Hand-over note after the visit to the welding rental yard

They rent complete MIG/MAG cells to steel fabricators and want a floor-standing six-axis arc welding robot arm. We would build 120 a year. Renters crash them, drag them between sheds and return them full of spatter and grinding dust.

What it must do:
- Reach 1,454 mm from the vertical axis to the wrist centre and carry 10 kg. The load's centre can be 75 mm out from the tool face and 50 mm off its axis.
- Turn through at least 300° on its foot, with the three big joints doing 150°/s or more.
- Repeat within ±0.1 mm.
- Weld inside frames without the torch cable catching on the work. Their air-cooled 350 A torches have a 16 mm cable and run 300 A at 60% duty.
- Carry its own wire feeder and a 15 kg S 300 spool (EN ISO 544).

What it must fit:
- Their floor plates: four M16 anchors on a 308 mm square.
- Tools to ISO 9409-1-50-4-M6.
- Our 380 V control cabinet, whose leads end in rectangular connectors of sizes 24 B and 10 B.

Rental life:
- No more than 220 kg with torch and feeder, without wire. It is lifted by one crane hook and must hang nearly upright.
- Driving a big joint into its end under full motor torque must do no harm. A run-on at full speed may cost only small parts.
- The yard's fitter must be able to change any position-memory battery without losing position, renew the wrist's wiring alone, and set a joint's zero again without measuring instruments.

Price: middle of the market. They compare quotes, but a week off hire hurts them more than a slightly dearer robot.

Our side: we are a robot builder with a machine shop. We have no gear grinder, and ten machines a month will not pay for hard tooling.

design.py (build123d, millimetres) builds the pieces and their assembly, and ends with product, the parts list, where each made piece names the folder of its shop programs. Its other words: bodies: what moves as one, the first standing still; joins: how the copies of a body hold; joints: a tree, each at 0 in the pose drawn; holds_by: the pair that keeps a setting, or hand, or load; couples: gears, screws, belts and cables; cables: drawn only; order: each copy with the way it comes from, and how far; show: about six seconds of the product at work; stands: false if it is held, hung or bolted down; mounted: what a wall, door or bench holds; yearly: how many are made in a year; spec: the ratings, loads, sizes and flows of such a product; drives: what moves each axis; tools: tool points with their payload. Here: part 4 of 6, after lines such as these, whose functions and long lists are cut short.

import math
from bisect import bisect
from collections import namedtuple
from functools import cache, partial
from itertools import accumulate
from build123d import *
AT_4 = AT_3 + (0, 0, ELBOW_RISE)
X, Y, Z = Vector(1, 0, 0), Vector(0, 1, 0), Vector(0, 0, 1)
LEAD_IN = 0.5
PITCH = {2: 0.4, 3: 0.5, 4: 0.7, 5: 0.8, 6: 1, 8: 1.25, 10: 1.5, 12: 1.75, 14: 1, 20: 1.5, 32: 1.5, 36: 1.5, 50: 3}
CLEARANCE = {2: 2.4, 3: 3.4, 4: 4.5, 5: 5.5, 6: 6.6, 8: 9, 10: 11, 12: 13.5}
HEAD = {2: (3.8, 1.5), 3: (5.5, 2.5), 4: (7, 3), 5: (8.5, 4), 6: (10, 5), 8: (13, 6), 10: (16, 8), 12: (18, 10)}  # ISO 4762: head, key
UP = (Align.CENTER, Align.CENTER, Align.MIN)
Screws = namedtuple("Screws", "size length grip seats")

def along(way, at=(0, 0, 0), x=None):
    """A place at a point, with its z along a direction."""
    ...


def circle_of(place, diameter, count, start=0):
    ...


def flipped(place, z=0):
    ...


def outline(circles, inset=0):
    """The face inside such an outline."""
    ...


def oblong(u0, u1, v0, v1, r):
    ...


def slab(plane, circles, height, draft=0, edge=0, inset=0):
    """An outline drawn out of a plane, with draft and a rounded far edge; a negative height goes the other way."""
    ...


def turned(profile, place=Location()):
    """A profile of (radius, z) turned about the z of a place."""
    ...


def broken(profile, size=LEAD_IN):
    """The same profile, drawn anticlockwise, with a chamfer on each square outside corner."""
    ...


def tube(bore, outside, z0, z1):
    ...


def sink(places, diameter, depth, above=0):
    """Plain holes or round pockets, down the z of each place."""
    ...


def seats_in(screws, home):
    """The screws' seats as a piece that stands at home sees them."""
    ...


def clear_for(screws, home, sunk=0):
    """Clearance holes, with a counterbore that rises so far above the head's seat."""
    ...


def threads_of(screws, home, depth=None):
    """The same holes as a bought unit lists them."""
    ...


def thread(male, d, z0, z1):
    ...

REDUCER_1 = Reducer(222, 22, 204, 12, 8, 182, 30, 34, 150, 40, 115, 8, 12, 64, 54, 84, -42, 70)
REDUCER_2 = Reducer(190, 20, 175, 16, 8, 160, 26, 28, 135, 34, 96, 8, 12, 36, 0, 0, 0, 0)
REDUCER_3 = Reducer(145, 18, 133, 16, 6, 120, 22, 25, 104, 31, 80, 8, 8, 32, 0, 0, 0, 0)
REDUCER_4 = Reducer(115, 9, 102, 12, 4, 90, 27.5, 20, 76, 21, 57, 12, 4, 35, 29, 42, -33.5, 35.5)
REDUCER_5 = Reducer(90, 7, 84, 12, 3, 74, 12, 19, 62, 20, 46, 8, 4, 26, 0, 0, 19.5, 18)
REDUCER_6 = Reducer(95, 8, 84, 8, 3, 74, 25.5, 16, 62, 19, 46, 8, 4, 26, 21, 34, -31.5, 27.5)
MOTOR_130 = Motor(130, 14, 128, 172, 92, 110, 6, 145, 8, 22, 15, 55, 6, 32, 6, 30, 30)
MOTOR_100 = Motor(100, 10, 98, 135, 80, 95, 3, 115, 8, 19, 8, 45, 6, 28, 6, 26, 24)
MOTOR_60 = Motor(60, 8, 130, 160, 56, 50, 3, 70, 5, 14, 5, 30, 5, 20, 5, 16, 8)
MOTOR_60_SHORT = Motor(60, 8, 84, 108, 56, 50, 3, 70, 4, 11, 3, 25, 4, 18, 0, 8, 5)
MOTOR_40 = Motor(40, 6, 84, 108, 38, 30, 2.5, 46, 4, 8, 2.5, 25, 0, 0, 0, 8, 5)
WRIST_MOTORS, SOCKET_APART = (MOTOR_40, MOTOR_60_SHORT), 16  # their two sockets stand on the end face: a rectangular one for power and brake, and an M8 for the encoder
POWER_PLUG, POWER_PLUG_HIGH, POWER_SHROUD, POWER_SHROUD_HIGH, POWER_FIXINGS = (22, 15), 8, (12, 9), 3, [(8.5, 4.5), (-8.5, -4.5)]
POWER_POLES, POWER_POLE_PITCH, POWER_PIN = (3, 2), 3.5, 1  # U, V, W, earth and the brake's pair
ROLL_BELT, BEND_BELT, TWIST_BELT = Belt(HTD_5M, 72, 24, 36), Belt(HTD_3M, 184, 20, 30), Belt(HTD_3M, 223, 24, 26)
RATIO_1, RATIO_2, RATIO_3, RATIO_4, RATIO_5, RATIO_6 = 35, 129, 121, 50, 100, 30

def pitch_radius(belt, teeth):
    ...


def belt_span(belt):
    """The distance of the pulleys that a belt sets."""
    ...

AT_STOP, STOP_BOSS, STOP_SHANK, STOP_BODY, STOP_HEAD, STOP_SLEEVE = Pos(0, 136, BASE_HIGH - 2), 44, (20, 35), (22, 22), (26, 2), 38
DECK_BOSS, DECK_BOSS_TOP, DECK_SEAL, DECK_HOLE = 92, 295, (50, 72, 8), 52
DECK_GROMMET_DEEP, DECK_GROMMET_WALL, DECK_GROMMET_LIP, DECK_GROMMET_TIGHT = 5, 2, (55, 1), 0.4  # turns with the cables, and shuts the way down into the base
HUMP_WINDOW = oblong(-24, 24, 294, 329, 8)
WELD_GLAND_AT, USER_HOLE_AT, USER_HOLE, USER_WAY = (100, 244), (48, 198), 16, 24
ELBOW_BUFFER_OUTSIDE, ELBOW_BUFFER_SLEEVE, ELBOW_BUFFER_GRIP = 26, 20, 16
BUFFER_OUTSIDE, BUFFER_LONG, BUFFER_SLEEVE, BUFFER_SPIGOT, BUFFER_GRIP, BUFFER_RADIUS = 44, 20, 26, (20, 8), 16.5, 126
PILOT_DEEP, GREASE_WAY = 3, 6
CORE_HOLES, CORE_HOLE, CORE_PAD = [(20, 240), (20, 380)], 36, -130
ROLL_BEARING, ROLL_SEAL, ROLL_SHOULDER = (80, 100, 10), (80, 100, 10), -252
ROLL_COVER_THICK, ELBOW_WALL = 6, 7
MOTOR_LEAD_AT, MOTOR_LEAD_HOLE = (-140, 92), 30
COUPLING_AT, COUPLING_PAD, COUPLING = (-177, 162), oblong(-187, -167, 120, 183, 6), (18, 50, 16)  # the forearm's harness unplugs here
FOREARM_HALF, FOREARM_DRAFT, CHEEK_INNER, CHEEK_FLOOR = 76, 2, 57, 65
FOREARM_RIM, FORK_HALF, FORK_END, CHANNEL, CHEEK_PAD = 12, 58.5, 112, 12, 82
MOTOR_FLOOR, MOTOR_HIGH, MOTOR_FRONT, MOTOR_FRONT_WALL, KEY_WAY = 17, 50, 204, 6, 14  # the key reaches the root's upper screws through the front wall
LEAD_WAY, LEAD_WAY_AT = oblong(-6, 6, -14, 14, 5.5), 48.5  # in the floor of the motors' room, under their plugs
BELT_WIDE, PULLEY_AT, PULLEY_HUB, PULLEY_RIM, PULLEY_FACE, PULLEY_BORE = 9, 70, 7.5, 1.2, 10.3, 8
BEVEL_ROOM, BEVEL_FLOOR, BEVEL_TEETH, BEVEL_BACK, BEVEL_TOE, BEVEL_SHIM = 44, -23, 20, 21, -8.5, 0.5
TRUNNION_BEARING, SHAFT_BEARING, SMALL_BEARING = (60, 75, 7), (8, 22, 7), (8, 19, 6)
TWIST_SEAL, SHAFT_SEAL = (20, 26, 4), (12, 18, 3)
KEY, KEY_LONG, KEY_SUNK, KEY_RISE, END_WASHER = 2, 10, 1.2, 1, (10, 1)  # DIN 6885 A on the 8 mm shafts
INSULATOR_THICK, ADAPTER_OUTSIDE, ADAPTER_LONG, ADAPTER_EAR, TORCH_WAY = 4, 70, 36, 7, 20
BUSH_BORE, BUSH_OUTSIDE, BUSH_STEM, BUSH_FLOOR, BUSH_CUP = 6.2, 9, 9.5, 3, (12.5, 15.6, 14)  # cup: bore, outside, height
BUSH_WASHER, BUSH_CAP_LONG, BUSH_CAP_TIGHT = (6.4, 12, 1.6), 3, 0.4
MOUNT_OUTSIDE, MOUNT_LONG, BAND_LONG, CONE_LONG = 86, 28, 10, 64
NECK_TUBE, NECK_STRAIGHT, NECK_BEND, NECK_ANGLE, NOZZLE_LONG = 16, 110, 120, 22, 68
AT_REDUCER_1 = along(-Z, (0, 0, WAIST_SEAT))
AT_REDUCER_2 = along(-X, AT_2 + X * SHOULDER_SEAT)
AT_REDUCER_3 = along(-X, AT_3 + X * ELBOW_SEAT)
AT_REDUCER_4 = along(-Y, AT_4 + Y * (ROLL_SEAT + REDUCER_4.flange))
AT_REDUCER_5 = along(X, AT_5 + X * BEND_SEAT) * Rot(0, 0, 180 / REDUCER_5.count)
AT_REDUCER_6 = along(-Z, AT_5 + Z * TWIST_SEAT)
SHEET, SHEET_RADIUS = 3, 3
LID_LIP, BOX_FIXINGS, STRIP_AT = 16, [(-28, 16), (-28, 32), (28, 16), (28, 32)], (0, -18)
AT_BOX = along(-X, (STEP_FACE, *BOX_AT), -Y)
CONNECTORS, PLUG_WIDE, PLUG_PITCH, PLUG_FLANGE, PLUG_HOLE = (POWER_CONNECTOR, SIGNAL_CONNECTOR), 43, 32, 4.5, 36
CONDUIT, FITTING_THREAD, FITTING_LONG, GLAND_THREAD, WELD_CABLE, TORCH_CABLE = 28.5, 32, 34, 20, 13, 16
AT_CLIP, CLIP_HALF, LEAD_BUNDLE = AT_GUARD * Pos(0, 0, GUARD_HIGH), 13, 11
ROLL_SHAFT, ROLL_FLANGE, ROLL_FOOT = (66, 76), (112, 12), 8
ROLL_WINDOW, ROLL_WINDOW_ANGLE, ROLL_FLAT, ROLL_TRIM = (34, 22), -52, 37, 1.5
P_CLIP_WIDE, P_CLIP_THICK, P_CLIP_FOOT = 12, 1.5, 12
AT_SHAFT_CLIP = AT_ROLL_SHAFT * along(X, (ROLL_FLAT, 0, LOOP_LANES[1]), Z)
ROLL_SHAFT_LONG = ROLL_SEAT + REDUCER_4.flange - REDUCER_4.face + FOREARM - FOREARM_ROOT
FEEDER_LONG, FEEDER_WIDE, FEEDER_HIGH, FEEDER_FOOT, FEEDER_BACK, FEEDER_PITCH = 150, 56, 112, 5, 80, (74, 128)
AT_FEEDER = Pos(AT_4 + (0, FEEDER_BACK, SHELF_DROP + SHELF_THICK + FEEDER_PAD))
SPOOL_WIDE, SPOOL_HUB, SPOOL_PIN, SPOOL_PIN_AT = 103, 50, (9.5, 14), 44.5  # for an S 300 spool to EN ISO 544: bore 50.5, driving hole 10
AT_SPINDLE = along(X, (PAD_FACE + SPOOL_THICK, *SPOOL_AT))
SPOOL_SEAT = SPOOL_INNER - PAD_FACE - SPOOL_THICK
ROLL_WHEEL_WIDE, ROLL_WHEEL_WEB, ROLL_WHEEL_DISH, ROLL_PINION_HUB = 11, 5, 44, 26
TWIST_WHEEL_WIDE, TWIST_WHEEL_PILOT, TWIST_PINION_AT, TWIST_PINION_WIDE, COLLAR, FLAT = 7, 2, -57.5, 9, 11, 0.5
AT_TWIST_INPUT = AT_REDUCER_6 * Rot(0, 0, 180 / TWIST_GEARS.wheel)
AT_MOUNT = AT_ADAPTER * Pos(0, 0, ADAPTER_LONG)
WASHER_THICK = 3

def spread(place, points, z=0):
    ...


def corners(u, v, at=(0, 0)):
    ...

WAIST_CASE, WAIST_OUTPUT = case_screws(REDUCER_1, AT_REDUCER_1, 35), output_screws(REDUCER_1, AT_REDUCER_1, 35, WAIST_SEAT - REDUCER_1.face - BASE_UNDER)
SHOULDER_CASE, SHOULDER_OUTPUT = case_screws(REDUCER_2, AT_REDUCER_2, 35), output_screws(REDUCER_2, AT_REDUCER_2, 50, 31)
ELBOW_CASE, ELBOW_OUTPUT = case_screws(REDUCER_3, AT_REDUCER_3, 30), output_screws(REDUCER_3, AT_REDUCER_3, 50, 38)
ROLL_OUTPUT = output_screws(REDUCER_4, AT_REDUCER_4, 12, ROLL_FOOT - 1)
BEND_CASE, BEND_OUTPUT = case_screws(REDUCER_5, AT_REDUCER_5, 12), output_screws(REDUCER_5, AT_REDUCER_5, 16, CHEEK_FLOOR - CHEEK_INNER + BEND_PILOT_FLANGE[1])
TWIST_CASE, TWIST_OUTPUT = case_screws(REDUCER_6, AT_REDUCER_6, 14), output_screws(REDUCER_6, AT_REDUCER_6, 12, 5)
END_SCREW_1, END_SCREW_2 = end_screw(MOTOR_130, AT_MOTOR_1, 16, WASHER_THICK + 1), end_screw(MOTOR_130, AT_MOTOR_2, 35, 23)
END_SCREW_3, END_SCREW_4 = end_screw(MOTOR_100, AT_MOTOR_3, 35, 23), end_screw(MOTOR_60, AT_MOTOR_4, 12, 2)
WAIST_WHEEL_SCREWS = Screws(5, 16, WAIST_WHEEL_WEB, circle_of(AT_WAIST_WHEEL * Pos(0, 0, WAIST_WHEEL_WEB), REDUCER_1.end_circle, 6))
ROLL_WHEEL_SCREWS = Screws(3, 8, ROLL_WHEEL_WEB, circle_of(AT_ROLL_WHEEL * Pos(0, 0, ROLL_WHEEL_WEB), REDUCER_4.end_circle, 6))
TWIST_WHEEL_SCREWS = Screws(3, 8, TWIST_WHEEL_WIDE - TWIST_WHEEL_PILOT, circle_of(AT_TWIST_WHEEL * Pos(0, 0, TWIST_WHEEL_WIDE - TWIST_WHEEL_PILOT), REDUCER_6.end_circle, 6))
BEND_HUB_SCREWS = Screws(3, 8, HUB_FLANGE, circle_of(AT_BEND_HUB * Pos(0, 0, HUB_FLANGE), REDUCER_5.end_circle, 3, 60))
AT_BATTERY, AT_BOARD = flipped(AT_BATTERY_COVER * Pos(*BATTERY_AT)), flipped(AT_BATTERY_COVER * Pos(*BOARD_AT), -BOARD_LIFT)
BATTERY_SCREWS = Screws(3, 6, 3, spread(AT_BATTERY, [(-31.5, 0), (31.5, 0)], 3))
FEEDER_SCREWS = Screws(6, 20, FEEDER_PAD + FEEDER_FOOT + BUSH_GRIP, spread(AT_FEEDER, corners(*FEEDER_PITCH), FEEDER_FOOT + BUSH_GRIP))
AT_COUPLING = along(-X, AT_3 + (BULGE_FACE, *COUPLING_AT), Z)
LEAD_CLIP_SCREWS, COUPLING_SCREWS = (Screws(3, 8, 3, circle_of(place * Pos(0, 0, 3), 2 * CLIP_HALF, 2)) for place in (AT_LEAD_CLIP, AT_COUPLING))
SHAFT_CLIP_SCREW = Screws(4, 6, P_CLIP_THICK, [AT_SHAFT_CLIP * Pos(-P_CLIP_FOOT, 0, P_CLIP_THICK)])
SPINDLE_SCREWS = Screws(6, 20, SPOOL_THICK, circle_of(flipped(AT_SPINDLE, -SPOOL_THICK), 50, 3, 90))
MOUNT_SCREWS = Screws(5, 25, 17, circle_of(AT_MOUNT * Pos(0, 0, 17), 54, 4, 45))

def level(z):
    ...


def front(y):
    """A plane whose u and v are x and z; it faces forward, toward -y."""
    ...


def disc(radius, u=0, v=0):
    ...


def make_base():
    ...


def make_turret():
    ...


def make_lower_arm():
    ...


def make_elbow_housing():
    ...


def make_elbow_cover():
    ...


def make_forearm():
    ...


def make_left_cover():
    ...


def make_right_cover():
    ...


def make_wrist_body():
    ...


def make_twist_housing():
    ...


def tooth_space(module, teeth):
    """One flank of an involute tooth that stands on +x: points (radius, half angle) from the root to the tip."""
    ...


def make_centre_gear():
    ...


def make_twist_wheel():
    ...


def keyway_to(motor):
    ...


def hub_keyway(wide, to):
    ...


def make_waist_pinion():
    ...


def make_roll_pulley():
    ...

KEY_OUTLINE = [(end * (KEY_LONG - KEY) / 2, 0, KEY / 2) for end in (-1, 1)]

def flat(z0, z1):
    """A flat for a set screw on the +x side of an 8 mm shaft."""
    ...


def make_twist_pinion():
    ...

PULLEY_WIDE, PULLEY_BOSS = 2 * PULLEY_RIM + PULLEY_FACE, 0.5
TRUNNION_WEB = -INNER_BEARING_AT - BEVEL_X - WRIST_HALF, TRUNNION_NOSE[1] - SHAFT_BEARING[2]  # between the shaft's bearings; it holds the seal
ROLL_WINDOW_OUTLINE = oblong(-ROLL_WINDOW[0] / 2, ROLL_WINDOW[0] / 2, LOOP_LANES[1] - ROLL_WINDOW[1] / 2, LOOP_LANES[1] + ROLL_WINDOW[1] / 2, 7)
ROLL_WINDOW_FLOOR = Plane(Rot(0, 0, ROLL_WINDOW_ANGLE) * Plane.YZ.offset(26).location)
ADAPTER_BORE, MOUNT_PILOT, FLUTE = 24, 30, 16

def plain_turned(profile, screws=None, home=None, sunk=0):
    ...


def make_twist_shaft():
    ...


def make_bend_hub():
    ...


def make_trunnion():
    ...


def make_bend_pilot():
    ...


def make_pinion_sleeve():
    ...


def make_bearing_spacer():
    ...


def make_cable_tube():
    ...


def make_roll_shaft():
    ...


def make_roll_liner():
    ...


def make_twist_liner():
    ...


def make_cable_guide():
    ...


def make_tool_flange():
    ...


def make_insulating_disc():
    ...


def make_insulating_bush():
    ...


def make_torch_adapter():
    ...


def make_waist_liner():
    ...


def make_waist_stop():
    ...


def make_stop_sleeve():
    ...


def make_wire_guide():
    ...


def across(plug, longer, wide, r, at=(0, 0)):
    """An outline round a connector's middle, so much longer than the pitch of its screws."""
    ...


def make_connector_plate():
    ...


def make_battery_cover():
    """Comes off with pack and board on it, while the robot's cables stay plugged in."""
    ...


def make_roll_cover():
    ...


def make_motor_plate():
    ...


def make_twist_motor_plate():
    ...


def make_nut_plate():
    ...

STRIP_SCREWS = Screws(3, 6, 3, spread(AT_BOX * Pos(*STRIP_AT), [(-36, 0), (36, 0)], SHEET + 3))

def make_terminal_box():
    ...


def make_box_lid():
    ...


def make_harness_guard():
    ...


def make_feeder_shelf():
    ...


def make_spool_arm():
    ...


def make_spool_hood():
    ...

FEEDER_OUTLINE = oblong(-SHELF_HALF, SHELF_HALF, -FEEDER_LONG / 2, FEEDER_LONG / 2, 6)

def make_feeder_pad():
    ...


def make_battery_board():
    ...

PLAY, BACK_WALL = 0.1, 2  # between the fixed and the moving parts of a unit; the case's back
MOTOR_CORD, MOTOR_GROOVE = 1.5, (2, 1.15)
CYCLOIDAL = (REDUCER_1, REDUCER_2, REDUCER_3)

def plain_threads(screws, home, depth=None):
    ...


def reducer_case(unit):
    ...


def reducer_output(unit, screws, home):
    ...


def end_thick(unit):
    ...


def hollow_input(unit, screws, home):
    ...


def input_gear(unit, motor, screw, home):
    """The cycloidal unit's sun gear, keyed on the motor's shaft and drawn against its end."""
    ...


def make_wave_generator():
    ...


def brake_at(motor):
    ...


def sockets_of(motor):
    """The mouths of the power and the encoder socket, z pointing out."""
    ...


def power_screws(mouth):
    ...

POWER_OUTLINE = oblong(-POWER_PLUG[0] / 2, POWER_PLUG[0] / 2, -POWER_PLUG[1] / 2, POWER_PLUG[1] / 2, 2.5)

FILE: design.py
SHROUD_OUTLINE = [(u - math.copysign(r, u), v - math.copysign(r, v), r) for (u, v), r in zip(corners(*POWER_SHROUD), (3, 1, 1, 1))]  # its one blunt corner keys the plug
POWER_PINS = list(GridLocations(POWER_POLE_PITCH, POWER_POLE_PITCH, *POWER_POLES))


def motor_frame(motor, z0, z1):
    """A length of the square frame, with the corners fluted for the screws."""
    corner, flute = motor.circle / math.sqrt(8), HEAD[motor.screw][0] / 2 + 1
    with BuildPart(mode=Mode.PRIVATE) as frame:
        Box(motor.frame, motor.frame, z1 - z0, align=UP)
        add([slab(level(0), oblong(corner - flute, motor.frame, corner - flute, motor.frame, flute), z1 - z0).rotate(Axis.Z, 90 * k) for k in range(4)], mode=Mode.SUBTRACT)
        chamfer(frame.faces().sort_by(Axis.Z)[0].edges(), motor.frame / 130)
    return frame.part.moved(Pos(0, 0, z0))


def motor_socket(motor, mouth, deep):
    r = motor.socket / 2
    return turned([(0, -deep), (r, -deep), (r, -0.6 * motor.socket_high), (0.85 * r, -0.6 * motor.socket_high), (0.85 * r, -0.5 * motor.socket_high), (r, -0.5 * motor.socket_high), (r, -0.2 * motor.socket_high), (0.6 * r, 0), (0, 0)], mouth)


def rotor_profile(motor, play=0):
    """Bearing journals, magnet drum, brake disc and code disc, from the rear to the shaft's shoulder."""
    journal, brake, code = motor.shaft / 2 + 2 + play, (brake_at(motor) - motor.stator) / 2, -(motor.stator + motor.length) / 2
    profile = [(0, code - 2 - play)]
    for radius, z0, z1 in ((0.25 * motor.frame, code - 2, code), (0.32 * motor.frame, brake - 2, brake + 2), (0.28 * motor.frame, brake_at(motor) + 5, -motor.flange - 4)):
        profile += [(journal, z0 - play), (radius + play, z0 - play), (radius + play, z1 + play), (journal, z1 + play)]
    return profile + [(journal, motor.shoulder + play), (0, motor.shoulder + play)]


def stator(motor):
    with BuildPart() as housing:
        add(slab(level(-motor.flange), oblong(-motor.frame / 2, motor.frame / 2, -motor.frame / 2, motor.frame / 2, round(motor.frame / 12)), motor.flange))
        add([motor_frame(motor, brake_at(motor), -motor.flange), turned(broken(tube(0, motor.pilot, 0, motor.pilot_high)))])
        add(turned(rotor_profile(motor, PLAY)), mode=Mode.SUBTRACT)
        sink(circle_of(Location(), motor.circle, 4, 45), motor.screw if motor is MOTOR_40 else CLEARANCE[motor.screw], motor.flange)
        if motor in (MOTOR_130, MOTOR_100):
            add(turned(tube(motor.pilot, motor.pilot + 2 * MOTOR_GROOVE[0], -MOTOR_GROOVE[1], 0)), mode=Mode.SUBTRACT)
    return housing.part


def brake(motor):
    with BuildPart() as housing:
        add(motor_frame(motor, -motor.stator, brake_at(motor)))
        if motor not in WRIST_MOTORS:
            add(motor_socket(motor, sockets_of(motor)[0], motor.socket_high))
        add(turned(rotor_profile(motor, PLAY)), mode=Mode.SUBTRACT)
    return housing.part


def encoder(motor):
    with BuildPart() as cap:
        add(slab(level(-motor.stator), disc(motor.cap / 2), motor.stator - motor.length, 0, round(motor.cap / 14)))
        if motor in WRIST_MOTORS:
            power, signal = sockets_of(motor)
            add([slab(Plane(power).offset(-POWER_SHROUD_HIGH), POWER_OUTLINE, -motor.socket_high), slab(Plane(power), SHROUD_OUTLINE, -POWER_SHROUD_HIGH)])
            sink([power * pin for pin in POWER_PINS], POWER_PIN, POWER_SHROUD_HIGH)
            plain_threads(power_screws(power), Location())
            add(turned(tube(0, motor.socket, -motor.socket_high, 0), signal))
        else:
            add(motor_socket(motor, sockets_of(motor)[1], motor.socket_high + (motor.frame - motor.cap) / 2 + 3))
        add(turned(rotor_profile(motor, PLAY)), mode=Mode.SUBTRACT)
    return cap.part


END_THREAD = 16


def rotor(motor):
    with BuildPart() as shaft:
        add([turned(rotor_profile(motor)), turned(broken(tube(0, motor.shaft - 0.02, 0, motor.shaft_long)))])
        if motor.key:
            with Locations((0, 0, motor.shaft_long - 2)):
                Box(keyway_to(motor) - 0.3, motor.key - 0.04, motor.key_long, align=(Align.MIN, Align.CENTER, Align.MAX))  # DIN 6885 key, h9, for a JS9 keyway
        else:
            flat(motor.shoulder + 2, motor.shaft_long)
        if motor.end_screw:
            sink([Pos(0, 0, motor.shaft_long)], motor.end_screw, END_THREAD)
    return shaft.part


PLUG_NUT, PLUG_TAIL, POWER_TAIL, PLUG_MIDDLE = 11, (8, 13), 6, LEAD_WAY_AT + CHEEK_FLOOR - MOTOR_40.length - MOTOR_40.socket_high


def make_power_plug():
    """Angled, with the socket's mouth at the origin and its lead along x."""
    with BuildPart() as plug:
        add(slab(level(-POWER_SHROUD_HIGH), POWER_OUTLINE, POWER_PLUG_HIGH, 0, 0.5))
        add(turned(broken(tube(0, POWER_TAIL, POWER_SHROUD[0] / 2, PLUG_TAIL[1])), along(X, Z * PLUG_MIDDLE)))
        add(slab(level(PLAY), SHROUD_OUTLINE, -POWER_SHROUD_HIGH - PLAY, inset=-PLAY), mode=Mode.SUBTRACT)
        add([turned(tube(0, POWER_PIN, 0.5 - POWER_SHROUD_HIGH, PLAY), pin) for pin in POWER_PINS])
        clear_for(power_screws(Location()), Location())
    return plug.part


def make_encoder_plug():
    """Angled like the power plug."""
    below = 1 - MOTOR_40.socket_high
    with BuildPart() as plug:
        add([turned(broken(tube(0, PLUG_NUT, below, below + PLUG_NUT))), turned(broken(tube(0, PLUG_TAIL[0], 0, PLUG_TAIL[1]), 1), along(X, Z * PLUG_MIDDLE))])
        sink([flipped(Location(), below)], MOTOR_40.socket, -below)
    return plug.part


# ---------------------------------------------------------------- bought: belts, pulleys, mitre gears, bearings, seals
BELT_AT = PULLEY_HUB + PULLEY_RIM + PULLEY_FACE / 2
SET_SCREW, SET_SCREW_LONG = 4, 5
Pulley = namedtuple("Pulley", "belt teeth bore hub key key_to set_screw")  # hub: diameter and length; set_screw: the way it points
SMALL_PULLEY = Pulley(BEND_BELT, BEND_BELT.driver, PULLEY_BORE, (17, PULLEY_HUB), 0, 0, X)
LARGE_PULLEY = Pulley(BEND_BELT, BEND_BELT.driven, PULLEY_BORE, (20, PULLEY_HUB), 0, 0, X)
TWIST_DRIVER = Pulley(TWIST_BELT, TWIST_BELT.driver, MOTOR_60_SHORT.shaft, (21, PULLEY_HUB), MOTOR_60_SHORT.key, keyway_to(MOTOR_60_SHORT), Y)
TWIST_DRIVEN = Pulley(TWIST_BELT, TWIST_BELT.driven, PULLEY_BORE, (12, PULLEY_BOSS), KEY, PULLEY_BORE / 2 + KEY_RISE, None)
ROLL_DRIVER = Pulley(ROLL_BELT, ROLL_BELT.driver, MOTOR_60.shaft, (ROLL_PINION_HUB, MOTOR_60.shaft_long + 0.5 - MOTOR_60.shoulder - PULLEY_WIDE), MOTOR_60.key, keyway_to(MOTOR_60), None)


def pulley(size):
    tip, (deep, mouth, floor), (hub, long) = pitch_radius(size.belt, size.teeth) - size.belt.form.land, size.belt.form.groove, size.hub
    z0 = long + PULLEY_RIM
    with BuildPart() as wheel:
        add(turned([(size.bore / 2, 0), (hub / 2, 0), (hub / 2, long), (tip + 2, long), (tip + 2, z0), (tip, z0), (tip, z0 + PULLEY_FACE), (tip + 2, z0 + PULLEY_FACE),
                    (tip + 2, long + PULLEY_WIDE), (size.bore / 2, long + PULLEY_WIDE)]))
        with BuildSketch(level(z0)) as grooves:
            with PolarLocations(tip, size.teeth):
                Polygon((0.2, -mouth / 2), (0.2, mouth / 2), (-deep, floor / 2), (-deep, -floor / 2), align=None)
        extrude(grooves.sketch, amount=PULLEY_FACE, mode=Mode.SUBTRACT)
        if size.key:
            hub_keyway(size.key, size.key_to)
        if size.set_screw:
            sink([along(size.set_screw, Z * long / 2)], SET_SCREW, 0, hub)
    return wheel.part


def belt(size):
    """In place round the driven pulley at the origin and the motor's along x."""
    form, loop = size.form, [(0, 0, pitch_radius(size, size.driven)), (belt_span(size), 0, pitch_radius(size, size.driver))]
    line = outline(loop).outer_wire()
    points = []
    for k in range(size.teeth):
        for step, deep in [(-step, deep) for step, deep in form.tooth[::-1]] + form.tooth:
            at = (k + 0.5 + step / form.pitch) / size.teeth
            points.append(line.position_at(at) + Z.cross(line.tangent_at(at)) * (form.land + deep))
    with BuildPart() as band:
        extrude(Face(outline(loop, -form.back).outer_wire(), [Wire.make_polygon(points)]), amount=BELT_WIDE / 2, both=True)
    return band.part


BEVEL_HUB, BEVEL_FACE, BEVEL_SPIRAL = 16, 4, 35


def mitre_gear(hand):
    """Module 1, with right-hand (1) or left-hand (-1) spiral teeth; the apex is the origin."""
    cone = BEVEL_TEETH / math.sqrt(2)
    heel = lambda rise, wide=0: Vector((cone + rise) / math.sqrt(2), wide, (rise - cone) / math.sqrt(2))
    toe, step = 1 - BEVEL_FACE / cone, math.pi / cone
    corners_at = [(p.X, p.Z) for p in (heel(-2), heel(1), heel(1) * toe, heel(-2) * toe)]
    flank = [(r * math.cos(step / 2 - a) - cone, r * math.sin(step / 2 - a)) for r, a in tooth_space(1, 2 * cone)]
    space = [heel(rise, wide) for rise, wide in [*flank, (1.6, flank[-1][1]), (1.6, -flank[-1][1])]] + [heel(rise, -wide) for rise, wide in flank[::-1]]
    lead = lambda size: hand * math.degrees(math.sqrt(2) * math.tan(math.radians(BEVEL_SPIRAL)) * math.log(size))
    recess = END_WASHER[0] / 2 + 0.5
    with BuildPart() as gear:
        add(turned([(PULLEY_BORE / 2, -BEVEL_BACK), (COLLAR / 2, -BEVEL_BACK), (COLLAR / 2, 0.5 - BEVEL_BACK), (BEVEL_HUB / 2, 0.5 - BEVEL_BACK), (BEVEL_HUB / 2, corners_at[0][1]), *corners_at,
                    (recess, corners_at[-1][1]), (recess, BEVEL_TOE), (PULLEY_BORE / 2, BEVEL_TOE)]))
        cutter = Solid.make_loft([Wire.make_polygon([p * size for p in space]).rotate(Axis.Z, lead(size)) for size in (toe - 0.05, (1 + toe) / 2, 1.05)])
        with PolarLocations(0, BEVEL_TEETH, 180 / BEVEL_TEETH):
            add(cutter, mode=Mode.SUBTRACT)
        hub_keyway(KEY, PULLEY_BORE / 2 + KEY_RISE)
    return gear.part


def make_key():
    with BuildPart() as key:
        add(slab(level(0), KEY_OUTLINE, KEY))
        chamfer(key.edges().filter_by(Plane.XY), 0.2)
    return key.part


def inner_ring(size):
    return plain_turned(tube(size[0], size[0] + (size[1] - size[0]) * 0.325, 0, size[2]))


def outer_ring(size):
    return plain_turned(broken(tube(size[0] + (size[1] - size[0]) * 0.325 + 0.4, size[1], 0, size[2]), 0.3))


def lip_seal(size):
    """The air side is on z = 0."""
    r, outside, wide = size[0] / 2, size[1] / 2 + 0.1, size[2]
    return plain_turned([(r + 1.5, 0), (outside, 0), (outside, wide), (outside - 2, wide), (outside - 2, 2), (r + 3.5, 2), (r + 3.5, wide - 1), (r + 1, wide - 1), (r - 0.1, wide - 2.5), (r + 1.5, 3)])


def sealing_ring(size):
    """The air side is on z = 0."""
    r, outside, wide = size[0] / 2, size[1] / 2 + 0.17, size[2]
    return plain_turned([(r + 1, 0), (outside, 0), (outside, wide), (outside - 0.8, wide), (outside - 0.8, 1), (r + 1.5, 1), (r + 0.7, wide - 0.8), (r - 0.15, wide - 1.2)])


def o_ring(bore, cord):
    with BuildPart() as ring:
        Torus((bore + cord) / 2, cord / 2)
    return ring.part


# ---------------------------------------------------------------- bought: screws, pins, fittings
def key_socket(across, z, deep):
    with BuildSketch(level(z), mode=Mode.PRIVATE) as hexagon:
        RegularPolygon(across / 2, 6, major_radius=False)
    extrude(hexagon.sketch.moved(Pos(0, 0, z - hexagon.sketch.center().Z)), amount=deep, dir=-Z, mode=Mode.SUBTRACT)


def cap_screw(size, length):
    r, head, tip = size / 2, HEAD[size][0] / 2, 0.6 * PITCH[size]
    with BuildPart() as screw:
        add(turned([(0, -length), (r - tip, -length), (r, tip - length), (r, 0), (head, 0), (head, 0.9 * size), (head - 0.1 * size, size), (0, size)]))
        key_socket(HEAD[size][1], size, 0.55 * size)
    return screw.part


def set_screw(size, length):
    r, tip = size / 2, 0.5 * PITCH[size]
    with BuildPart() as screw:
        add(turned([(0, -length), (r - tip, -length), (r, tip - length), (r, 0), (0, 0)]))
        key_socket(size / 2, 0, 0.4 * length)
    return screw.part


def dowel(size, length):
    return plain_turned(broken(tube(0, size, 0, length), size / 10))


def diamond_pin(shank, length, head, head_long):
    """Its head seats on the piece that holds the shank, and is relieved to two lands, which bear along y only."""
    with BuildPart() as pin:
        add([dowel(shank, length), turned([(0, 0), (head / 2 - LEAD_IN, 0), (head / 2, LEAD_IN), (head / 2, head_long), (0, head_long)])])
        with BuildSketch():
            Circle(head)
            Polygon((0.4 * head, 0), (0, 0.7 * head), (-0.4 * head, 0), (0, -0.7 * head), align=None, mode=Mode.SUBTRACT)
        extrude(amount=head_long, mode=Mode.SUBTRACT)
    return pin.part


PLUG_LONG, PLUG_AT = 15, -7


def make_core_plug():
    with BuildPart() as plug:
        add(turned(broken(tube(0, CORE_HOLE, -PLUG_LONG, 0), 1)))
        key_socket(19, 0, 10)
    return plug.part


def grommet(hole, panel, wall, lip=2, ways=None):
    """Lines a hole in a panel that lies below z = 0; with a list of ways, it is solid but for these."""
    with BuildPart() as rubber:
        add([slab(level(-panel), hole, panel), slab(level(0), hole, lip, inset=-lip), slab(level(-panel), hole, -lip, inset=-lip)])
        for way in [hole] if ways is None else ways:
            add(slab(level(lip), way, -panel - 2 * lip, inset=wall), mode=Mode.SUBTRACT)
    return rubber.part


def make_shaft_grommet():
    """Edge trim round the roll shaft's window."""
    bore, outside = ROLL_SHAFT
    with BuildPart() as trim:
        add(turned(tube(bore - 2 * ROLL_TRIM, outside + 2 * ROLL_TRIM, 0, ROLL_SHAFT_LONG)))
        add(slab(ROLL_WINDOW_FLOOR.offset(-8), ROLL_WINDOW_OUTLINE, 30, inset=-ROLL_TRIM), mode=Mode.INTERSECT)
        add(slab(ROLL_WINDOW_FLOOR.offset(-8), ROLL_WINDOW_OUTLINE, 30, inset=ROLL_TRIM), mode=Mode.SUBTRACT)
        add(turned(tube(bore, outside, 0, ROLL_SHAFT_LONG)) - slab(ROLL_WINDOW_FLOOR, ROLL_WINDOW_OUTLINE, 20), mode=Mode.SUBTRACT)
    return trim.part


AT_DECK_GROMMET = Pos(0, 0, DECK_BOSS_TOP)


def make_deck_grommet():
    """A cup whose floor is pierced for each cable, and closes round it."""
    r, (lip, thick), floor = (DECK_HOLE + DECK_GROMMET_TIGHT) / 2, DECK_GROMMET_LIP, DECK_GROMMET_WALL - DECK_GROMMET_DEEP
    with BuildPart() as rubber:
        add(turned([(0, -DECK_GROMMET_DEEP), (r, -DECK_GROMMET_DEEP), (r, 0), (lip / 2, 0), (lip / 2, thick), (r - DECK_GROMMET_WALL, thick), (r - DECK_GROMMET_WALL, floor), (0, floor)]))
        for d, place in through_deck(DECK_BOSS_TOP + floor - DECK_GROMMET_WALL / 2):
            sink([AT_DECK_GROMMET.inverse() * place], d, 2 * DECK_GROMMET_WALL, 2 * DECK_GROMMET_WALL)
    return rubber.part


def make_elbow_tyre():
    r, bore, head = ELBOW_BUFFER_OUTSIDE / 2, ELBOW_BUFFER_SLEEVE / 2, HEAD[12][0] / 2 + 0.2
    return plain_turned(broken([(bore, -ELBOW_BUFFER_GRIP), (r, -ELBOW_BUFFER_GRIP), (r, 12), (head, 12), (head, 0), (bore, 0)]))


def make_bush_cap():
    r, lip = (BUSH_CUP[0] + BUSH_CAP_TIGHT) / 2, BUSH_CUP[1] / 2 - 0.5
    return plain_turned(broken([(0, -BUSH_CAP_LONG), (r, -BUSH_CAP_LONG), (r, 0), (lip, 0), (lip, 1.5), (0, 1.5)]))


RING_TERMINAL_HOLE = 4.3  # hole in the ring
RING_TERMINAL_B = 8.5  # ring's outer diameter
RING_TERMINAL_T = 0.8  # ring thickness
RING_TERMINAL_F = 7.8  # from the stud's axis to the sleeve
RING_TERMINAL_H = 10.5  # sleeve length
RING_TERMINAL_BARREL = 4.0  # barrel's outer diameter; its bore is BARREL - 2 T
RING_TERMINAL_BARRELL = 4.8  # barrel length
RING_TERMINAL_SLEEVE = 4.9  # sleeve diameter before crimping


def make_ring_terminal_terminal():
    with BuildPart() as terminal:
        with BuildSketch():
            Circle(RING_TERMINAL_B / 2)
            with Locations((RING_TERMINAL_F / 2 - 0.1, 0)):
                Rectangle(RING_TERMINAL_F - 0.2, 0.85 * RING_TERMINAL_BARREL)  # the neck, which runs into the barrel
            Circle(RING_TERMINAL_HOLE / 2, mode=Mode.SUBTRACT)
        extrude(amount=RING_TERMINAL_T)
        with BuildSketch(Plane.YZ.offset(RING_TERMINAL_F - 0.8)):
            with Locations((0, RING_TERMINAL_BARREL / 2)):
                Circle(RING_TERMINAL_BARREL / 2)
                Circle(RING_TERMINAL_BARREL / 2 - RING_TERMINAL_T, mode=Mode.SUBTRACT)
        extrude(amount=RING_TERMINAL_BARRELL)
    return terminal.part


def make_ring_terminal_sleeve():
    with BuildPart() as sleeve:
        with BuildSketch(Plane.YZ.offset(RING_TERMINAL_F)):
            with Locations((0, RING_TERMINAL_BARREL / 2)):
                Circle(RING_TERMINAL_SLEEVE / 2)
                Circle(RING_TERMINAL_BARREL / 2 + 0.03, mode=Mode.SUBTRACT)
        extrude(amount=RING_TERMINAL_H)
        fillet(sleeve.edges().filter_by(GeomType.CIRCLE).group_by(Axis.X)[-1].sort_by(SortBy.RADIUS)[-1], 0.2)
    return sleeve.part


FITTING_SCREWED = 9


def fitting(thread_size, across, long, bore, mouth):
    """A gland or conduit fitting: thread below z = 0, hexagon and cap nut above."""
    with BuildPart() as gland:
        add(turned([(0, -FITTING_SCREWED), (thread_size / 2, -FITTING_SCREWED), (thread_size / 2, 0), (across / 2 - 2, 0), (across / 2 - 2, 0.4 * long), (across / 2, 0.4 * long), (across / 2, long - 3), (across / 2 - 3, long), (0, long)]))
        with BuildSketch() as hexagon:
            RegularPolygon(across / 2, 6, major_radius=False)
        extrude(hexagon.sketch, amount=0.22 * long)
        sink([Pos(0, 0, long)], bore, long + FITTING_SCREWED)
        sink([Pos(0, 0, long)], mouth, 0.6 * long)
    return gland.part


def saddle(cable, high, half, thick, wide, screw):
    """A clamp round a cable that runs along y, with a foot on each side; its two halves are drawn as one"""
    r = cable / 2 - 0.15
    with BuildPart() as strap:
        add(slab(front(wide / 2), [(0, -r - 5, r + 2.5), (0, high, r + 2.5)], wide))
        split(bisect_by=level(0))
        add(slab(level(0), oblong(-half - 1.3 * screw, half + 1.3 * screw, -wide / 2, wide / 2, 2), thick))
        add(slab(front(wide), disc(r, 0, high), 2 * wide), mode=Mode.SUBTRACT)
        sink(circle_of(Pos(0, 0, thick), 2 * half, 2), CLEARANCE[screw], thick)
    return strap.part


P_CLIP_HIGH = LEAD_BUNDLE / 2 + P_CLIP_THICK


def make_shaft_clip():
    """A loop round a bundle that runs along y, with one foot; band and cushion are drawn as one"""
    with BuildPart() as clip:
        add(slab(front(P_CLIP_WIDE / 2), disc(P_CLIP_HIGH, 0, P_CLIP_HIGH), P_CLIP_WIDE))
        add(slab(level(0), oblong(-P_CLIP_FOOT - P_CLIP_WIDE / 2, 2, -P_CLIP_WIDE / 2, P_CLIP_WIDE / 2, 2), P_CLIP_THICK))
        add(slab(front(P_CLIP_WIDE), disc(LEAD_BUNDLE / 2 - 0.15, 0, P_CLIP_HIGH), 2 * P_CLIP_WIDE), mode=Mode.SUBTRACT)
        clear_for(SHAFT_CLIP_SCREW, AT_SHAFT_CLIP)
    return clip.part


def make_harness_coupling():
    """Socket, with two ears, and plug, latched together along y; drawn as one"""
    wide, long, high = COUPLING
    with BuildPart() as coupling:
        add(slab(front(long / 2), oblong(-wide / 2, wide / 2, 0, high, 2), long))
        add(slab(level(0), oblong(-CLIP_HALF - 4, CLIP_HALF + 4, -6, 6, 2), COUPLING_SCREWS.grip))
        add(slab(level(high), oblong(-4, 4, -4, 16, 1), 2.5))  # the latch
        clear_for(COUPLING_SCREWS, AT_COUPLING)
    return coupling.part


PLUG_BACK, PLUG_FRONT = 20, 24


def base_connector(plug):
    with BuildPart() as connector:
        add([slab(level(0), across(plug, 10, PLUG_WIDE, 4), PLUG_FLANGE), slab(level(0), across(plug, -10, PLUG_WIDE, 4), PLUG_FRONT)])
        add(slab(level(PLUG_FLANGE), across(plug, -18, PLUG_HOLE, 2), PLUG_FRONT), mode=Mode.SUBTRACT)
        add(slab(level(0), across(plug, -20, PLUG_HOLE - 2, 2), -PLUG_BACK))
        with Locations(*[(way * (plug.pitch / 2 - 2), 0, PLUG_FRONT - 5) for way in (1, -1)]):
            Box(8, 22, 10)  # the levers
        with Locations((plug.pitch / 2 - 12, PLUG_HOLE / 2 - 1, PLUG_FLANGE)):
            Box(3, 4, 14, align=UP)  # the key
        for u, pin, pitches, counts in plug.pins:
            with Locations((u, 0, PLUG_FLANGE)):
                with GridLocations(*pitches, *counts):
                    Cylinder(pin / 2, 12, align=UP)
        sink(spread(Location(), corners(plug.pitch, PLUG_PITCH), PLUG_FLANGE), CLEARANCE[4], PLUG_FLANGE)
    return connector.part


BATTERY = (56, 28, 17)


def make_battery_pack():
    with BuildPart() as pack:
        add(slab(level(0), oblong(-BATTERY[0] / 2, BATTERY[0] / 2, -BATTERY[1] / 2, BATTERY[1] / 2, 2), BATTERY[2], 0, 1.5))
        add(slab(level(0), oblong(-35.5, 35.5, -6, 6, 3), BATTERY_SCREWS.grip))
        clear_for(BATTERY_SCREWS, AT_BATTERY)
    return pack.part


STRIP_HIGH = 26


def make_terminal_strip():
    with BuildPart() as strip:
        Box(80, 16, STRIP_SCREWS.grip, align=UP)
        with GridLocations(8, 1, 8, 1):
            Box(7, 16, STRIP_HIGH, align=UP)
        sink(spread(Location(), [(8 * k - 28, v) for k in range(8) for v in (-4, 4)], STRIP_HIGH), 4, 3)
        clear_for(STRIP_SCREWS, AT_BOX * Pos(*STRIP_AT, SHEET))
    return strip.part


FLAP, FLAP_COLLAR = (170, 95, 2), 60
AT_FLAP = Pos(-192, -85, 1040) * Rot(-31, 0, 0) * along(X, x=-Y)


def make_chafe_flap():
    """Buttoned round the conduit, which runs along x."""
    with BuildPart() as flap:
        add(turned(tube(CONDUIT, CONDUIT + 2 * FLAP[2], -FLAP_COLLAR, FLAP_COLLAR), along(X)))
        add(slab(level(-FLAP[2] / 2), oblong(-FLAP[0] / 2, FLAP[0] / 2, CONDUIT / 2 + 1, CONDUIT / 2 + FLAP[1], 4), FLAP[2]))
    return flap.part


# ---------------------------------------------------------------- bought: welding gear
TORCH_THREAD, TORCH_THREAD_LONG, BAND_OUTSIDE = 32, 12, 76
AT_TORCH = AT_MOUNT * Pos(0, 0, MOUNT_LONG)
NECK_START = BAND_LONG + CONE_LONG + NECK_STRAIGHT
NECK_PIVOT = Pos(0, -NECK_BEND, NECK_START)
AT_NOZZLE = NECK_PIVOT * Rot(NECK_ANGLE, 0, 0) * Pos(0, NECK_BEND, 0)  # in the torch
NOZZLE_OUTSIDE, DIFFUSER_LONG, GAS_WAY = 21, 34, 7
LOCK_ANGLE, LOCK_SUNK = 110, 1  # the screw in the torch's band
TORCH_LOCK = Screws(5, 10, 0, [AT_TORCH * Rot(0, 0, LOCK_ANGLE) * along(X, (BAND_OUTSIDE / 2 - LOCK_SUNK, 0, BAND_LONG / 2))])


def make_collision_mount():
    with BuildPart() as mount:
        add(turned([(TORCH_WAY / 2, -PILOT_DEEP), (MOUNT_PILOT / 2 - 0.05, -PILOT_DEEP), (MOUNT_PILOT / 2 - 0.05, 0), (MOUNT_OUTSIDE / 2 - 3, 0), (MOUNT_OUTSIDE / 2, 3), (MOUNT_OUTSIDE / 2, MOUNT_LONG - 2), (MOUNT_OUTSIDE / 2 - 2, MOUNT_LONG),
                    (TORCH_THREAD / 2, MOUNT_LONG), (TORCH_THREAD / 2, MOUNT_LONG - TORCH_THREAD_LONG - 3), (TORCH_WAY / 2, MOUNT_LONG - TORCH_THREAD_LONG - 3)]))
        clear_for(MOUNT_SCREWS, AT_MOUNT, MOUNT_LONG)
    return mount.part


def make_torch_ring():
    with BuildPart() as band:
        add(turned(broken([(TORCH_WAY / 2, -TORCH_THREAD_LONG), (TORCH_THREAD / 2, -TORCH_THREAD_LONG), (TORCH_THREAD / 2, 0), (BAND_OUTSIDE / 2, 0), (BAND_OUTSIDE / 2, BAND_LONG), (TORCH_WAY / 2, BAND_LONG)])))
        sink(seats_in(TORCH_LOCK, AT_TORCH), HEAD[TORCH_LOCK.size][0] + 0.3, 0, LOCK_SUNK)
        plain_threads(TORCH_LOCK, AT_TORCH)
    return band.part


def make_torch_body():
    top, end = BAND_LONG, BAND_LONG + CONE_LONG
    with BuildPart() as torch:
        with BuildSketch(Plane.XZ):
            with BuildLine():
                Polyline((NECK_TUBE / 2 + 7, end), (NECK_TUBE / 2, end + 4), (NECK_TUBE / 2, NECK_START), (GAS_WAY / 2, NECK_START), (GAS_WAY / 2, top), (BAND_OUTSIDE / 2 + 1, top), (BAND_OUTSIDE / 2 + 1, top + 10))
                ThreePointArc((BAND_OUTSIDE / 2 + 1, top + 10), (BAND_OUTSIDE / 2 - 6, top + 38), (NECK_TUBE / 2 + 7, end))
            make_face()
        revolve(axis=Axis.Z)
        revolve(torch.faces().sort_by(Axis.Z)[-1], Axis(NECK_PIVOT.position, X), NECK_ANGLE)
        add(turned(tube(GAS_WAY, NOZZLE_OUTSIDE - 6, 0, 16), AT_NOZZLE))
    return torch.part


def make_gas_nozzle():
    r = NOZZLE_OUTSIDE / 2
    return plain_turned([(r - 3, 0), (r, 0), (r, NOZZLE_LONG - 20), (r - 2.5, NOZZLE_LONG), (r - 4, NOZZLE_LONG), (r - 3, NOZZLE_LONG - 20)])


def make_contact_tip():
    with BuildPart() as tip:
        add(turned([(GAS_WAY / 2, 16), (5, 16), (5, DIFFUSER_LONG), (4, DIFFUSER_LONG), (4, NOZZLE_LONG - 6), (2, NOZZLE_LONG), (0.6, NOZZLE_LONG), (0.6, DIFFUSER_LONG - 3), (GAS_WAY / 2, DIFFUSER_LONG - 3)]))
        sink([Rot(0, 0, 90 * k) * along(X, (6, 0, DIFFUSER_LONG - 9)) for k in range(4)], 3, 5)  # gas holes
    return tip.part


FEED_LINE = AT_4.Z - AT_FEEDER.position.Z  # the wire runs on axis 4
FEEDER_NOSE, FEEDER_TAIL, FEEDER_STUD = -FEEDER_LONG / 2 - 26, FEEDER_LONG / 2 + 14, (-FEEDER_WIDE / 2 - 12, -40, 52)
FEEDER_GAS = (FEEDER_WIDE / 2 + 10, -48, 30)


def make_wire_feeder():
    with BuildPart() as feeder:
        add(slab(level(0), FEEDER_OUTLINE, FEEDER_FOOT))
        add(slab(level(0), oblong(-FEEDER_WIDE / 2, FEEDER_WIDE / 2, -FEEDER_LONG / 2, FEEDER_LONG / 2, 8), FEEDER_HIGH, 0, 6))
        add(turned(broken(tube(0, 62, 0, 84), 3), along(X, (FEEDER_WIDE / 2 - 4, 0, 48))))  # motor
        add(turned(broken(tube(0, 36, FEEDER_LONG / 2 - 4, -FEEDER_NOSE), 2), along(-Y, Z * FEED_LINE)))  # torch connection
        add(turned(broken(tube(0, 18, FEEDER_LONG / 2 - 4, FEEDER_TAIL), 1), along(Y, Z * FEED_LINE)))  # wire inlet
        add(turned(tube(0, 20, -14, 0), along(-X, FEEDER_STUD)))  # current terminal, in its rubber boot
        add(turned(broken(tube(0, 12, -12, 0)), along(X, FEEDER_GAS)))  # gas inlet
        add([turned(broken(tube(0, 18, -2, 16), 2), Pos(0, y, FEEDER_HIGH)) for y in (-24, 24)])  # pressure knobs
        add([turned(broken(tube(0, 30, -2, 5), 1), along(-X, (-FEEDER_WIDE / 2, y, FEED_LINE - 6))) for y in (-6, 34)])  # feed rolls' caps
        sink(seats_in(FEEDER_SCREWS, AT_FEEDER), BUSH_OUTSIDE, FEEDER_SCREWS.grip)
    return feeder.part


SPINDLE_FOOT, SPINDLE_AXLE, HUB_FLANGE_OUTSIDE, SPOOL_NUT = (70, 19), 30, 110, (70, 14)
SPOOL_NUT_AT = SPOOL_SEAT + SPOOL_WIDE
HUB_END = SPOOL_NUT_AT + SPOOL_NUT[1]


def axle_profile(play=0):
    """The axle, and the brake's disc inside the hub."""
    r, brake_disc = SPINDLE_AXLE / 2 + play, SPINDLE_AXLE / 2 + 5 + play
    return [(0, 0), (r, 0), (r, SPOOL_NUT_AT - 6 - play), (brake_disc, SPOOL_NUT_AT - 6 - play), (brake_disc, SPOOL_NUT_AT + play), (8 + play, SPOOL_NUT_AT + play), (8 + play, HUB_END), (0, HUB_END)]


def make_spool_spindle():
    with BuildPart() as spindle:
        add([turned(broken(tube(0, SPINDLE_FOOT[0], 0, SPINDLE_FOOT[1]), 1)), turned(axle_profile())])
        key_socket(8, HUB_END, 6)  # sets the brake
        plain_threads(SPINDLE_SCREWS, AT_SPINDLE)
    return spindle.part


def make_spool_hub():
    with BuildPart() as hub:
        add([turned(broken(tube(0, HUB_FLANGE_OUTSIDE, SPINDLE_FOOT[1] + PLAY, SPOOL_SEAT), 1)), turned(broken(tube(0, SPOOL_HUB, SPOOL_SEAT - 3, HUB_END), 1))])
        add(turned(broken(tube(0, SPOOL_PIN[0], -3, SPOOL_PIN[1]), 1), Pos(0, -SPOOL_PIN_AT, SPOOL_SEAT)))
        add(turned(axle_profile(PLAY)), mode=Mode.SUBTRACT)
    return hub.part


def make_spool_nut():
    with BuildPart() as nut:
        add(turned(broken(tube(SPOOL_HUB, SPOOL_NUT[0], 0, SPOOL_NUT[1]), 1)))
        sink(circle_of(Pos(0, 0, SPOOL_NUT[1]), SPOOL_NUT[0] + 8, 8), 16, SPOOL_NUT[1] - 4)  # for the fingers
    return nut.part


# ---------------------------------------------------------------- the list of pieces
PIECES, SHAPES, PLACES, BODIES, JOINS = {}, {}, {}, {"base": []}, []
ORANGE, BLACK = "#f3961f paint", "#17181c paint"
IRON, CAST_ALUMINIUM, ALUMINIUM, GEAR_STEEL, STEEL, SHEET_STEEL = "ductile iron", "aluminium A356", "aluminium 6061-T6", "case-hardening steel 16MnCr5", "steel C45", "steel DC01"


def made(material, finish, *makers):
    for make in makers:
        folder = make.__name__.removeprefix("make_")
        name = folder.replace("_", " ").capitalize()
        PIECES[name], SHAPES[name] = {"folder": folder, "material": material, "finish": finish}, make


def bought(name, make, sold_as, material=None, finish=None, grams=None, **facts):
    PIECES[name] = {"bought": sold_as, **{key: value for key, value in dict(facts, material=material, finish=finish, grams=grams).items() if value}}
    SHAPES[name] = make
    return name


made(IRON, ORANGE, make_base, make_turret, make_lower_arm)

made(CAST_ALUMINIUM, ORANGE, make_elbow_housing, make_elbow_cover, make_forearm, make_left_cover, make_right_cover, make_wrist_body)
made(ALUMINIUM, ORANGE, make_twist_housing)
made(GEAR_STEEL, "steel", make_centre_gear, make_waist_pinion, make_twist_wheel, make_twist_pinion)
made(STEEL, "blackened steel", make_twist_shaft, make_bend_hub, make_bend_pilot, make_trunnion, make_pinion_sleeve, make_bearing_spacer, make_cable_tube, make_roll_shaft, make_waist_stop, make_stop_sleeve)
made("acetal (POM)", "black plastic", make_twist_liner, make_waist_liner, make_roll_liner, make_feeder_pad, make_cable_guide)
made("acetal (POM)", "white plastic", make_wire_guide)
made("phenolic laminate", "#20242c plastic", make_insulating_disc, make_insulating_bush)
made(ALUMINIUM, "#2250b4 anodised aluminium", make_tool_flange)
made(ALUMINIUM, "aluminium", make_torch_adapter, make_roll_pulley)
made(SHEET_STEEL, ORANGE, make_connector_plate, make_battery_cover, make_terminal_box, make_box_lid, make_harness_guard)
made("aluminium 5052-H32", ORANGE, make_roll_cover)
made(SHEET_STEEL, "zinc steel", make_motor_plate, make_twist_motor_plate, make_nut_plate)
made("mild steel S235", BLACK, make_feeder_shelf, make_spool_arm)
made("stainless steel 304", "stainless steel", make_spool_hood)
made("FR4", "green", make_battery_board)


def reducer(joint, sold_as, grams, unit, home, output_screws, make_input, input_threads=None):
    bought(f"{joint} reducer case", partial(reducer_case, unit), sold_as, "steel", ORANGE if unit in CYCLOIDAL else "blackened steel", round((0.28 if unit in CYCLOIDAL else 0.4) * grams))
    bought(f"{joint} reducer output", partial(reducer_output, unit, output_screws, home), sold_as, "steel", "steel", round((0.67 if unit in CYCLOIDAL else 0.52) * grams), threads=threads_of(output_screws, home))
    bought(f"{joint} reducer input", make_input, sold_as, "steel", "steel", round((0.05 if unit in CYCLOIDAL else 0.08) * grams), threads=input_threads)


def hollow_reducer(joint, sold_as, grams, unit, home, output_screws, wheel_screws, turned_to):
    reducer(joint, sold_as, grams, unit, home, output_screws, partial(hollow_input, unit, wheel_screws, turned_to), threads_of(wheel_screws, turned_to, end_thick(unit)))


def socket_thread(male, mouth):
    return {"male": male, "d": MOTOR_40.socket, "pitch": 1, "from": list(mouth.position), "to": list((mouth * Pos(0, 0, 1 - MOTOR_40.socket_high)).position)}


def servo(size, sold_as, grams, motor):
    flange = [{**thread(False, motor.screw, 0, 0), "from": list(p.position), "to": list(p.position - Z * motor.flange)} for p in circle_of(Location(), motor.circle, 4, 45)]
    bought(f"{size} motor stator", partial(stator, motor), sold_as, "steel", BLACK, round(0.58 * grams), threads=motor is MOTOR_40 and flange)
    bought(f"{size} motor brake", partial(brake, motor), sold_as, "steel", BLACK, round(0.18 * grams))
    power, signal = sockets_of(motor)
    bought(f"{size} motor encoder", partial(encoder, motor), sold_as, "aluminium", BLACK, round(0.04 * grams), threads=motor in WRIST_MOTORS and [*threads_of(power_screws(power), Location()), socket_thread(True, signal)])
    bought(f"{size} motor rotor", partial(rotor, motor), sold_as, "steel", "steel", round(0.2 * grams), threads=motor.end_screw and [thread(False, motor.end_screw, motor.shaft_long, motor.shaft_long - END_THREAD)])


hollow_reducer("Waist", f"hollow cycloidal reducer size 50C, {RATIO_1}:1, 490 N m", 14600, REDUCER_1, AT_REDUCER_1, WAIST_OUTPUT, WAIST_WHEEL_SCREWS, AT_REDUCER_1)
reducer("Shoulder", f"cycloidal reducer size 80, {RATIO_2}:1, 784 N m", 9300, REDUCER_2, AT_REDUCER_2, SHOULDER_OUTPUT, partial(input_gear, REDUCER_2, MOTOR_130, END_SCREW_2, AT_REDUCER_2))
reducer("Elbow", f"cycloidal reducer size 25, {RATIO_3}:1, 245 N m", 4500, REDUCER_3, AT_REDUCER_3, ELBOW_OUTPUT, partial(input_gear, REDUCER_3, MOTOR_100, END_SCREW_3, AT_REDUCER_3))
hollow_reducer("Roll", f"hollow strain wave reducer size 25, {RATIO_4}:1, 39 N m", 2100, REDUCER_4, AT_REDUCER_4, ROLL_OUTPUT, ROLL_WHEEL_SCREWS, AT_REDUCER_4)
reducer("Bend", f"flat strain wave reducer size 20, {RATIO_5}:1, 28 N m", 850, REDUCER_5, AT_REDUCER_5, BEND_OUTPUT, make_wave_generator, threads_of(BEND_HUB_SCREWS, AT_REDUCER_5))
hollow_reducer("Twist", f"hollow strain wave reducer size 20, {RATIO_6}:1, 15 N m", 1300, REDUCER_6, AT_REDUCER_6, TWIST_OUTPUT, TWIST_WHEEL_SCREWS, AT_TWIST_INPUT)
servo("Main", "AC servo motor 130 mm, 2 kW, 6.4 N m, 5000 rpm at most, with shaft oil seal, 24 V brake and absolute encoder", 8500, MOTOR_130)
servo("Elbow", "AC servo motor 100 mm, 1 kW, 3.2 N m, 5000 rpm at most, with shaft oil seal, 24 V brake and absolute encoder", 4500, MOTOR_100)
servo("Roll", "AC servo motor 60 mm, 400 W, 1.27 N m, high inertia, with 24 V brake and absolute encoder", 1700, MOTOR_60)
servo("Wrist", "AC servo motor 40 mm, 150 W, 0.48 N m, 6500 rpm at most, with 24 V brake and absolute encoder", 750, MOTOR_40)
servo("Twist", "AC servo motor 60 mm, 200 W, 0.64 N m, 6500 rpm at most, with 24 V brake and absolute encoder", 1200, MOTOR_60_SHORT)
bought("Motor power plug", make_power_plug, "angled servo motor plug, rectangular, keyed, 6 poles (U, V, W, leading earth, brake pair), 250 V AC 6 A, IP65, for two M2 screws", "PBT-GF30", "black plastic", 6)
bought("Motor encoder plug", make_encoder_plug, "angled M8 plug, A-coded, 6 poles (5 V, 0 V, data pair, battery pair), moulded on its encoder lead", "TPU", "black plastic", 6, threads=[socket_thread(False, Location())])
PULLEYS = {"Small pulley": SMALL_PULLEY, "Large pulley": LARGE_PULLEY, "Twist motor pulley": TWIST_DRIVER, "Twist shaft pulley": TWIST_DRIVEN, "Roll motor pulley": ROLL_DRIVER}
for (name, size), grams in zip(PULLEYS.items(), (11, 24, 16, 14, 48)):
    hole = size.set_screw and [{**thread(False, SET_SCREW, 0, 0), **{end: list(size.set_screw * d / 2 + Z * PULLEY_HUB / 2) for end, d in (("from", size.hub[0]), ("to", size.bore))}}]
    bought(name, partial(pulley, size), f"timing pulley HTD {size.belt.form.pitch}M, {size.teeth} teeth, 9 mm belt, bore {size.bore}" + " with keyway" * bool(size.key), "aluminium 6061", "aluminium", grams, threads=hole)
for name, size in (("Roll belt", ROLL_BELT), ("Bend belt", BEND_BELT), ("Twist belt", TWIST_BELT)):
    pitch = size.form.pitch
    bought(name, partial(belt, size), f"timing belt round-tooth {pitch} mm, 9 wide, endless, {size.teeth * pitch} long, {size.teeth} teeth", "rubber", "black rubber", round(size.teeth * pitch ** 2 / 140), flexible=True)
for name, hand, word in (("Mitre gear", 1, "right"), ("Left mitre gear", -1, "left")):
    bought(name, partial(mitre_gear, hand), f"ground spiral mitre gear, {word}-hand, module 1, {BEVEL_TEETH} teeth, bore 8 with keyway", "steel", "steel", 14)
bought("Key", make_key, f"parallel key DIN6885 A {KEY} x {KEY} x {KEY_LONG}, steel C45", "steel C45", "steel", 0.3)
bought("End washer", partial(plain_turned, tube(3.2, END_WASHER[0], 0, END_WASHER[1])), "shaft end washer M3, 10 x 1, hardened", "steel", "blackened steel", 0.5)
# The shim sets the mitre gears' backlash. It is picked in steps of 0.05, and changed on the bench once the trunnion is out.
bought("Gear shim", partial(plain_turned, tube(PULLEY_BORE + 0.1, COLLAR, -BEVEL_BACK - BEVEL_SHIM, -BEVEL_BACK)), f"shim ring 8 x {COLLAR} x {BEVEL_SHIM}", "steel", "steel", 0.2)
bought("Seal sleeve", partial(plain_turned, broken(tube(PULLEY_BORE + 0.02, SHAFT_SEAL[0], *TRUNNION_WEB), 0.3)), "hardened and ground spacer ring 8 x 12 x 5.5", "bearing steel 100Cr6", "steel", 3)
for name, size, sold_as, grams in (("Small", SMALL_BEARING, "ball bearing 698/C3, open, 8 x 19 x 6", 7), ("Shaft", SHAFT_BEARING, "ball bearing 608-2Z/C3, 8 x 22 x 7", 12),
                                   ("Trunnion", TRUNNION_BEARING, "ball bearing 6712-2RS, 60 x 75 x 7", 60), ("Roll", ROLL_BEARING, "ball bearing 6816-2RS, 80 x 100 x 10", 150)):
    bought(f"{name} bearing inner ring", partial(inner_ring, size), sold_as, "bearing steel 100Cr6", "steel", round(0.4 * grams))
    bought(f"{name} bearing outer ring", partial(outer_ring, size), sold_as, "bearing steel 100Cr6", "steel", round(0.6 * grams))
bought("Deck seal", partial(lip_seal, DECK_SEAL), "rotary shaft seal 50 x 72 x 8, type A, nbr", "rubber", "black rubber", 37)
bought("Roll seal", partial(lip_seal, ROLL_SEAL), "rotary shaft seal 80 x 100 x 10, type A, nbr", "rubber", "black rubber", 60)
for name, size in (("Twist seal", TWIST_SEAL), ("Shaft seal", SHAFT_SEAL)):
    bought(name, partial(sealing_ring, size), "sealing ring G {} x {} x {}, nbr".format(*size), "rubber", "black rubber", round(size[0] / 10))
bought("Waist pinion washer", partial(plain_turned, tube(6.4, 28, 0, WASHER_THICK)), "shaft end washer M6, 28 x 3", "steel", "blackened steel", 14)
bought("Roll pinion washer", partial(plain_turned, tube(5.3, 20, 0, 1.5)), "penny washer M5, 20 x 1.5", "steel", "zinc steel", 3)
bought("Core plug", make_core_plug, "hexagon socket plug DIN 906, M36 x 1.5", "steel", ORANGE, 95, threads=[thread(True, CORE_HOLE, 0, -PLUG_LONG)])
bought("Box grommet", partial(grommet, disc(USER_HOLE / 2), SHEET, 4), "grommet for a 16 mm hole in 3 mm sheet, bore 8", "rubber", "black rubber", 1)
bought("Lead grommet", partial(grommet, disc(MOTOR_LEAD_HOLE / 2), ELBOW_WALL, 2), "grommet for a 30 mm hole in a 7 mm wall, bore 26", "rubber", "black rubber", 4)
bought("Window grommet", partial(grommet, HUMP_WINDOW, 10.5, 1.5), "edge trim for walls of 6 to 11 mm, cut to the window", "rubber", "black rubber", 5)
bought("Shaft grommet", make_shaft_grommet, "edge trim for walls of 4 to 6 mm, cut to the window", "rubber", "black rubber", 2)
bought("Floor grommet", partial(grommet, LEAD_WAY, MOTOR_FLOOR - CHANNEL, 0, 1.2, [disc(2.3, 0, way * SOCKET_APART / 2) for way in (1, -1)]), "slit grommet 28 x 12 for two leads", "rubber", "black rubber", 3)
bought("Deck grommet", make_deck_grommet, f"membrane grommet for a {DECK_HOLE} mm hole, to be pierced for its cables, IP54", "rubber", "black rubber", 8)
bought("Blind grommet", partial(grommet, disc(KEY_WAY / 2), MOTOR_FRONT_WALL, 0, 1.2, []), "blind grommet for a 14 mm hole in a 6 mm wall", "rubber", "black rubber", 2)
bought("Waist buffer", partial(plain_turned, broken(tube(STOP_BODY[0], STOP_SLEEVE, 0, STOP_BODY[1]), 1)), f"polyurethane bush 92 Shore A, {STOP_BODY[0]} x {STOP_SLEEVE} x {STOP_BODY[1]}", "TPU", "#e8801a plastic", 20)
bought("Stop buffer", partial(plain_turned, broken(tube(BUFFER_SLEEVE, BUFFER_OUTSIDE, 0, BUFFER_LONG))), f"polyurethane bush 92 Shore A, {BUFFER_SLEEVE} x {BUFFER_OUTSIDE} x {BUFFER_LONG}", "TPU", "#e8801a plastic", 24)
ELBOW_STOP = f"polyurethane stop buffer {ELBOW_BUFFER_OUTSIDE} x {ELBOW_BUFFER_GRIP + 12} on a hardened steel sleeve, for M12"
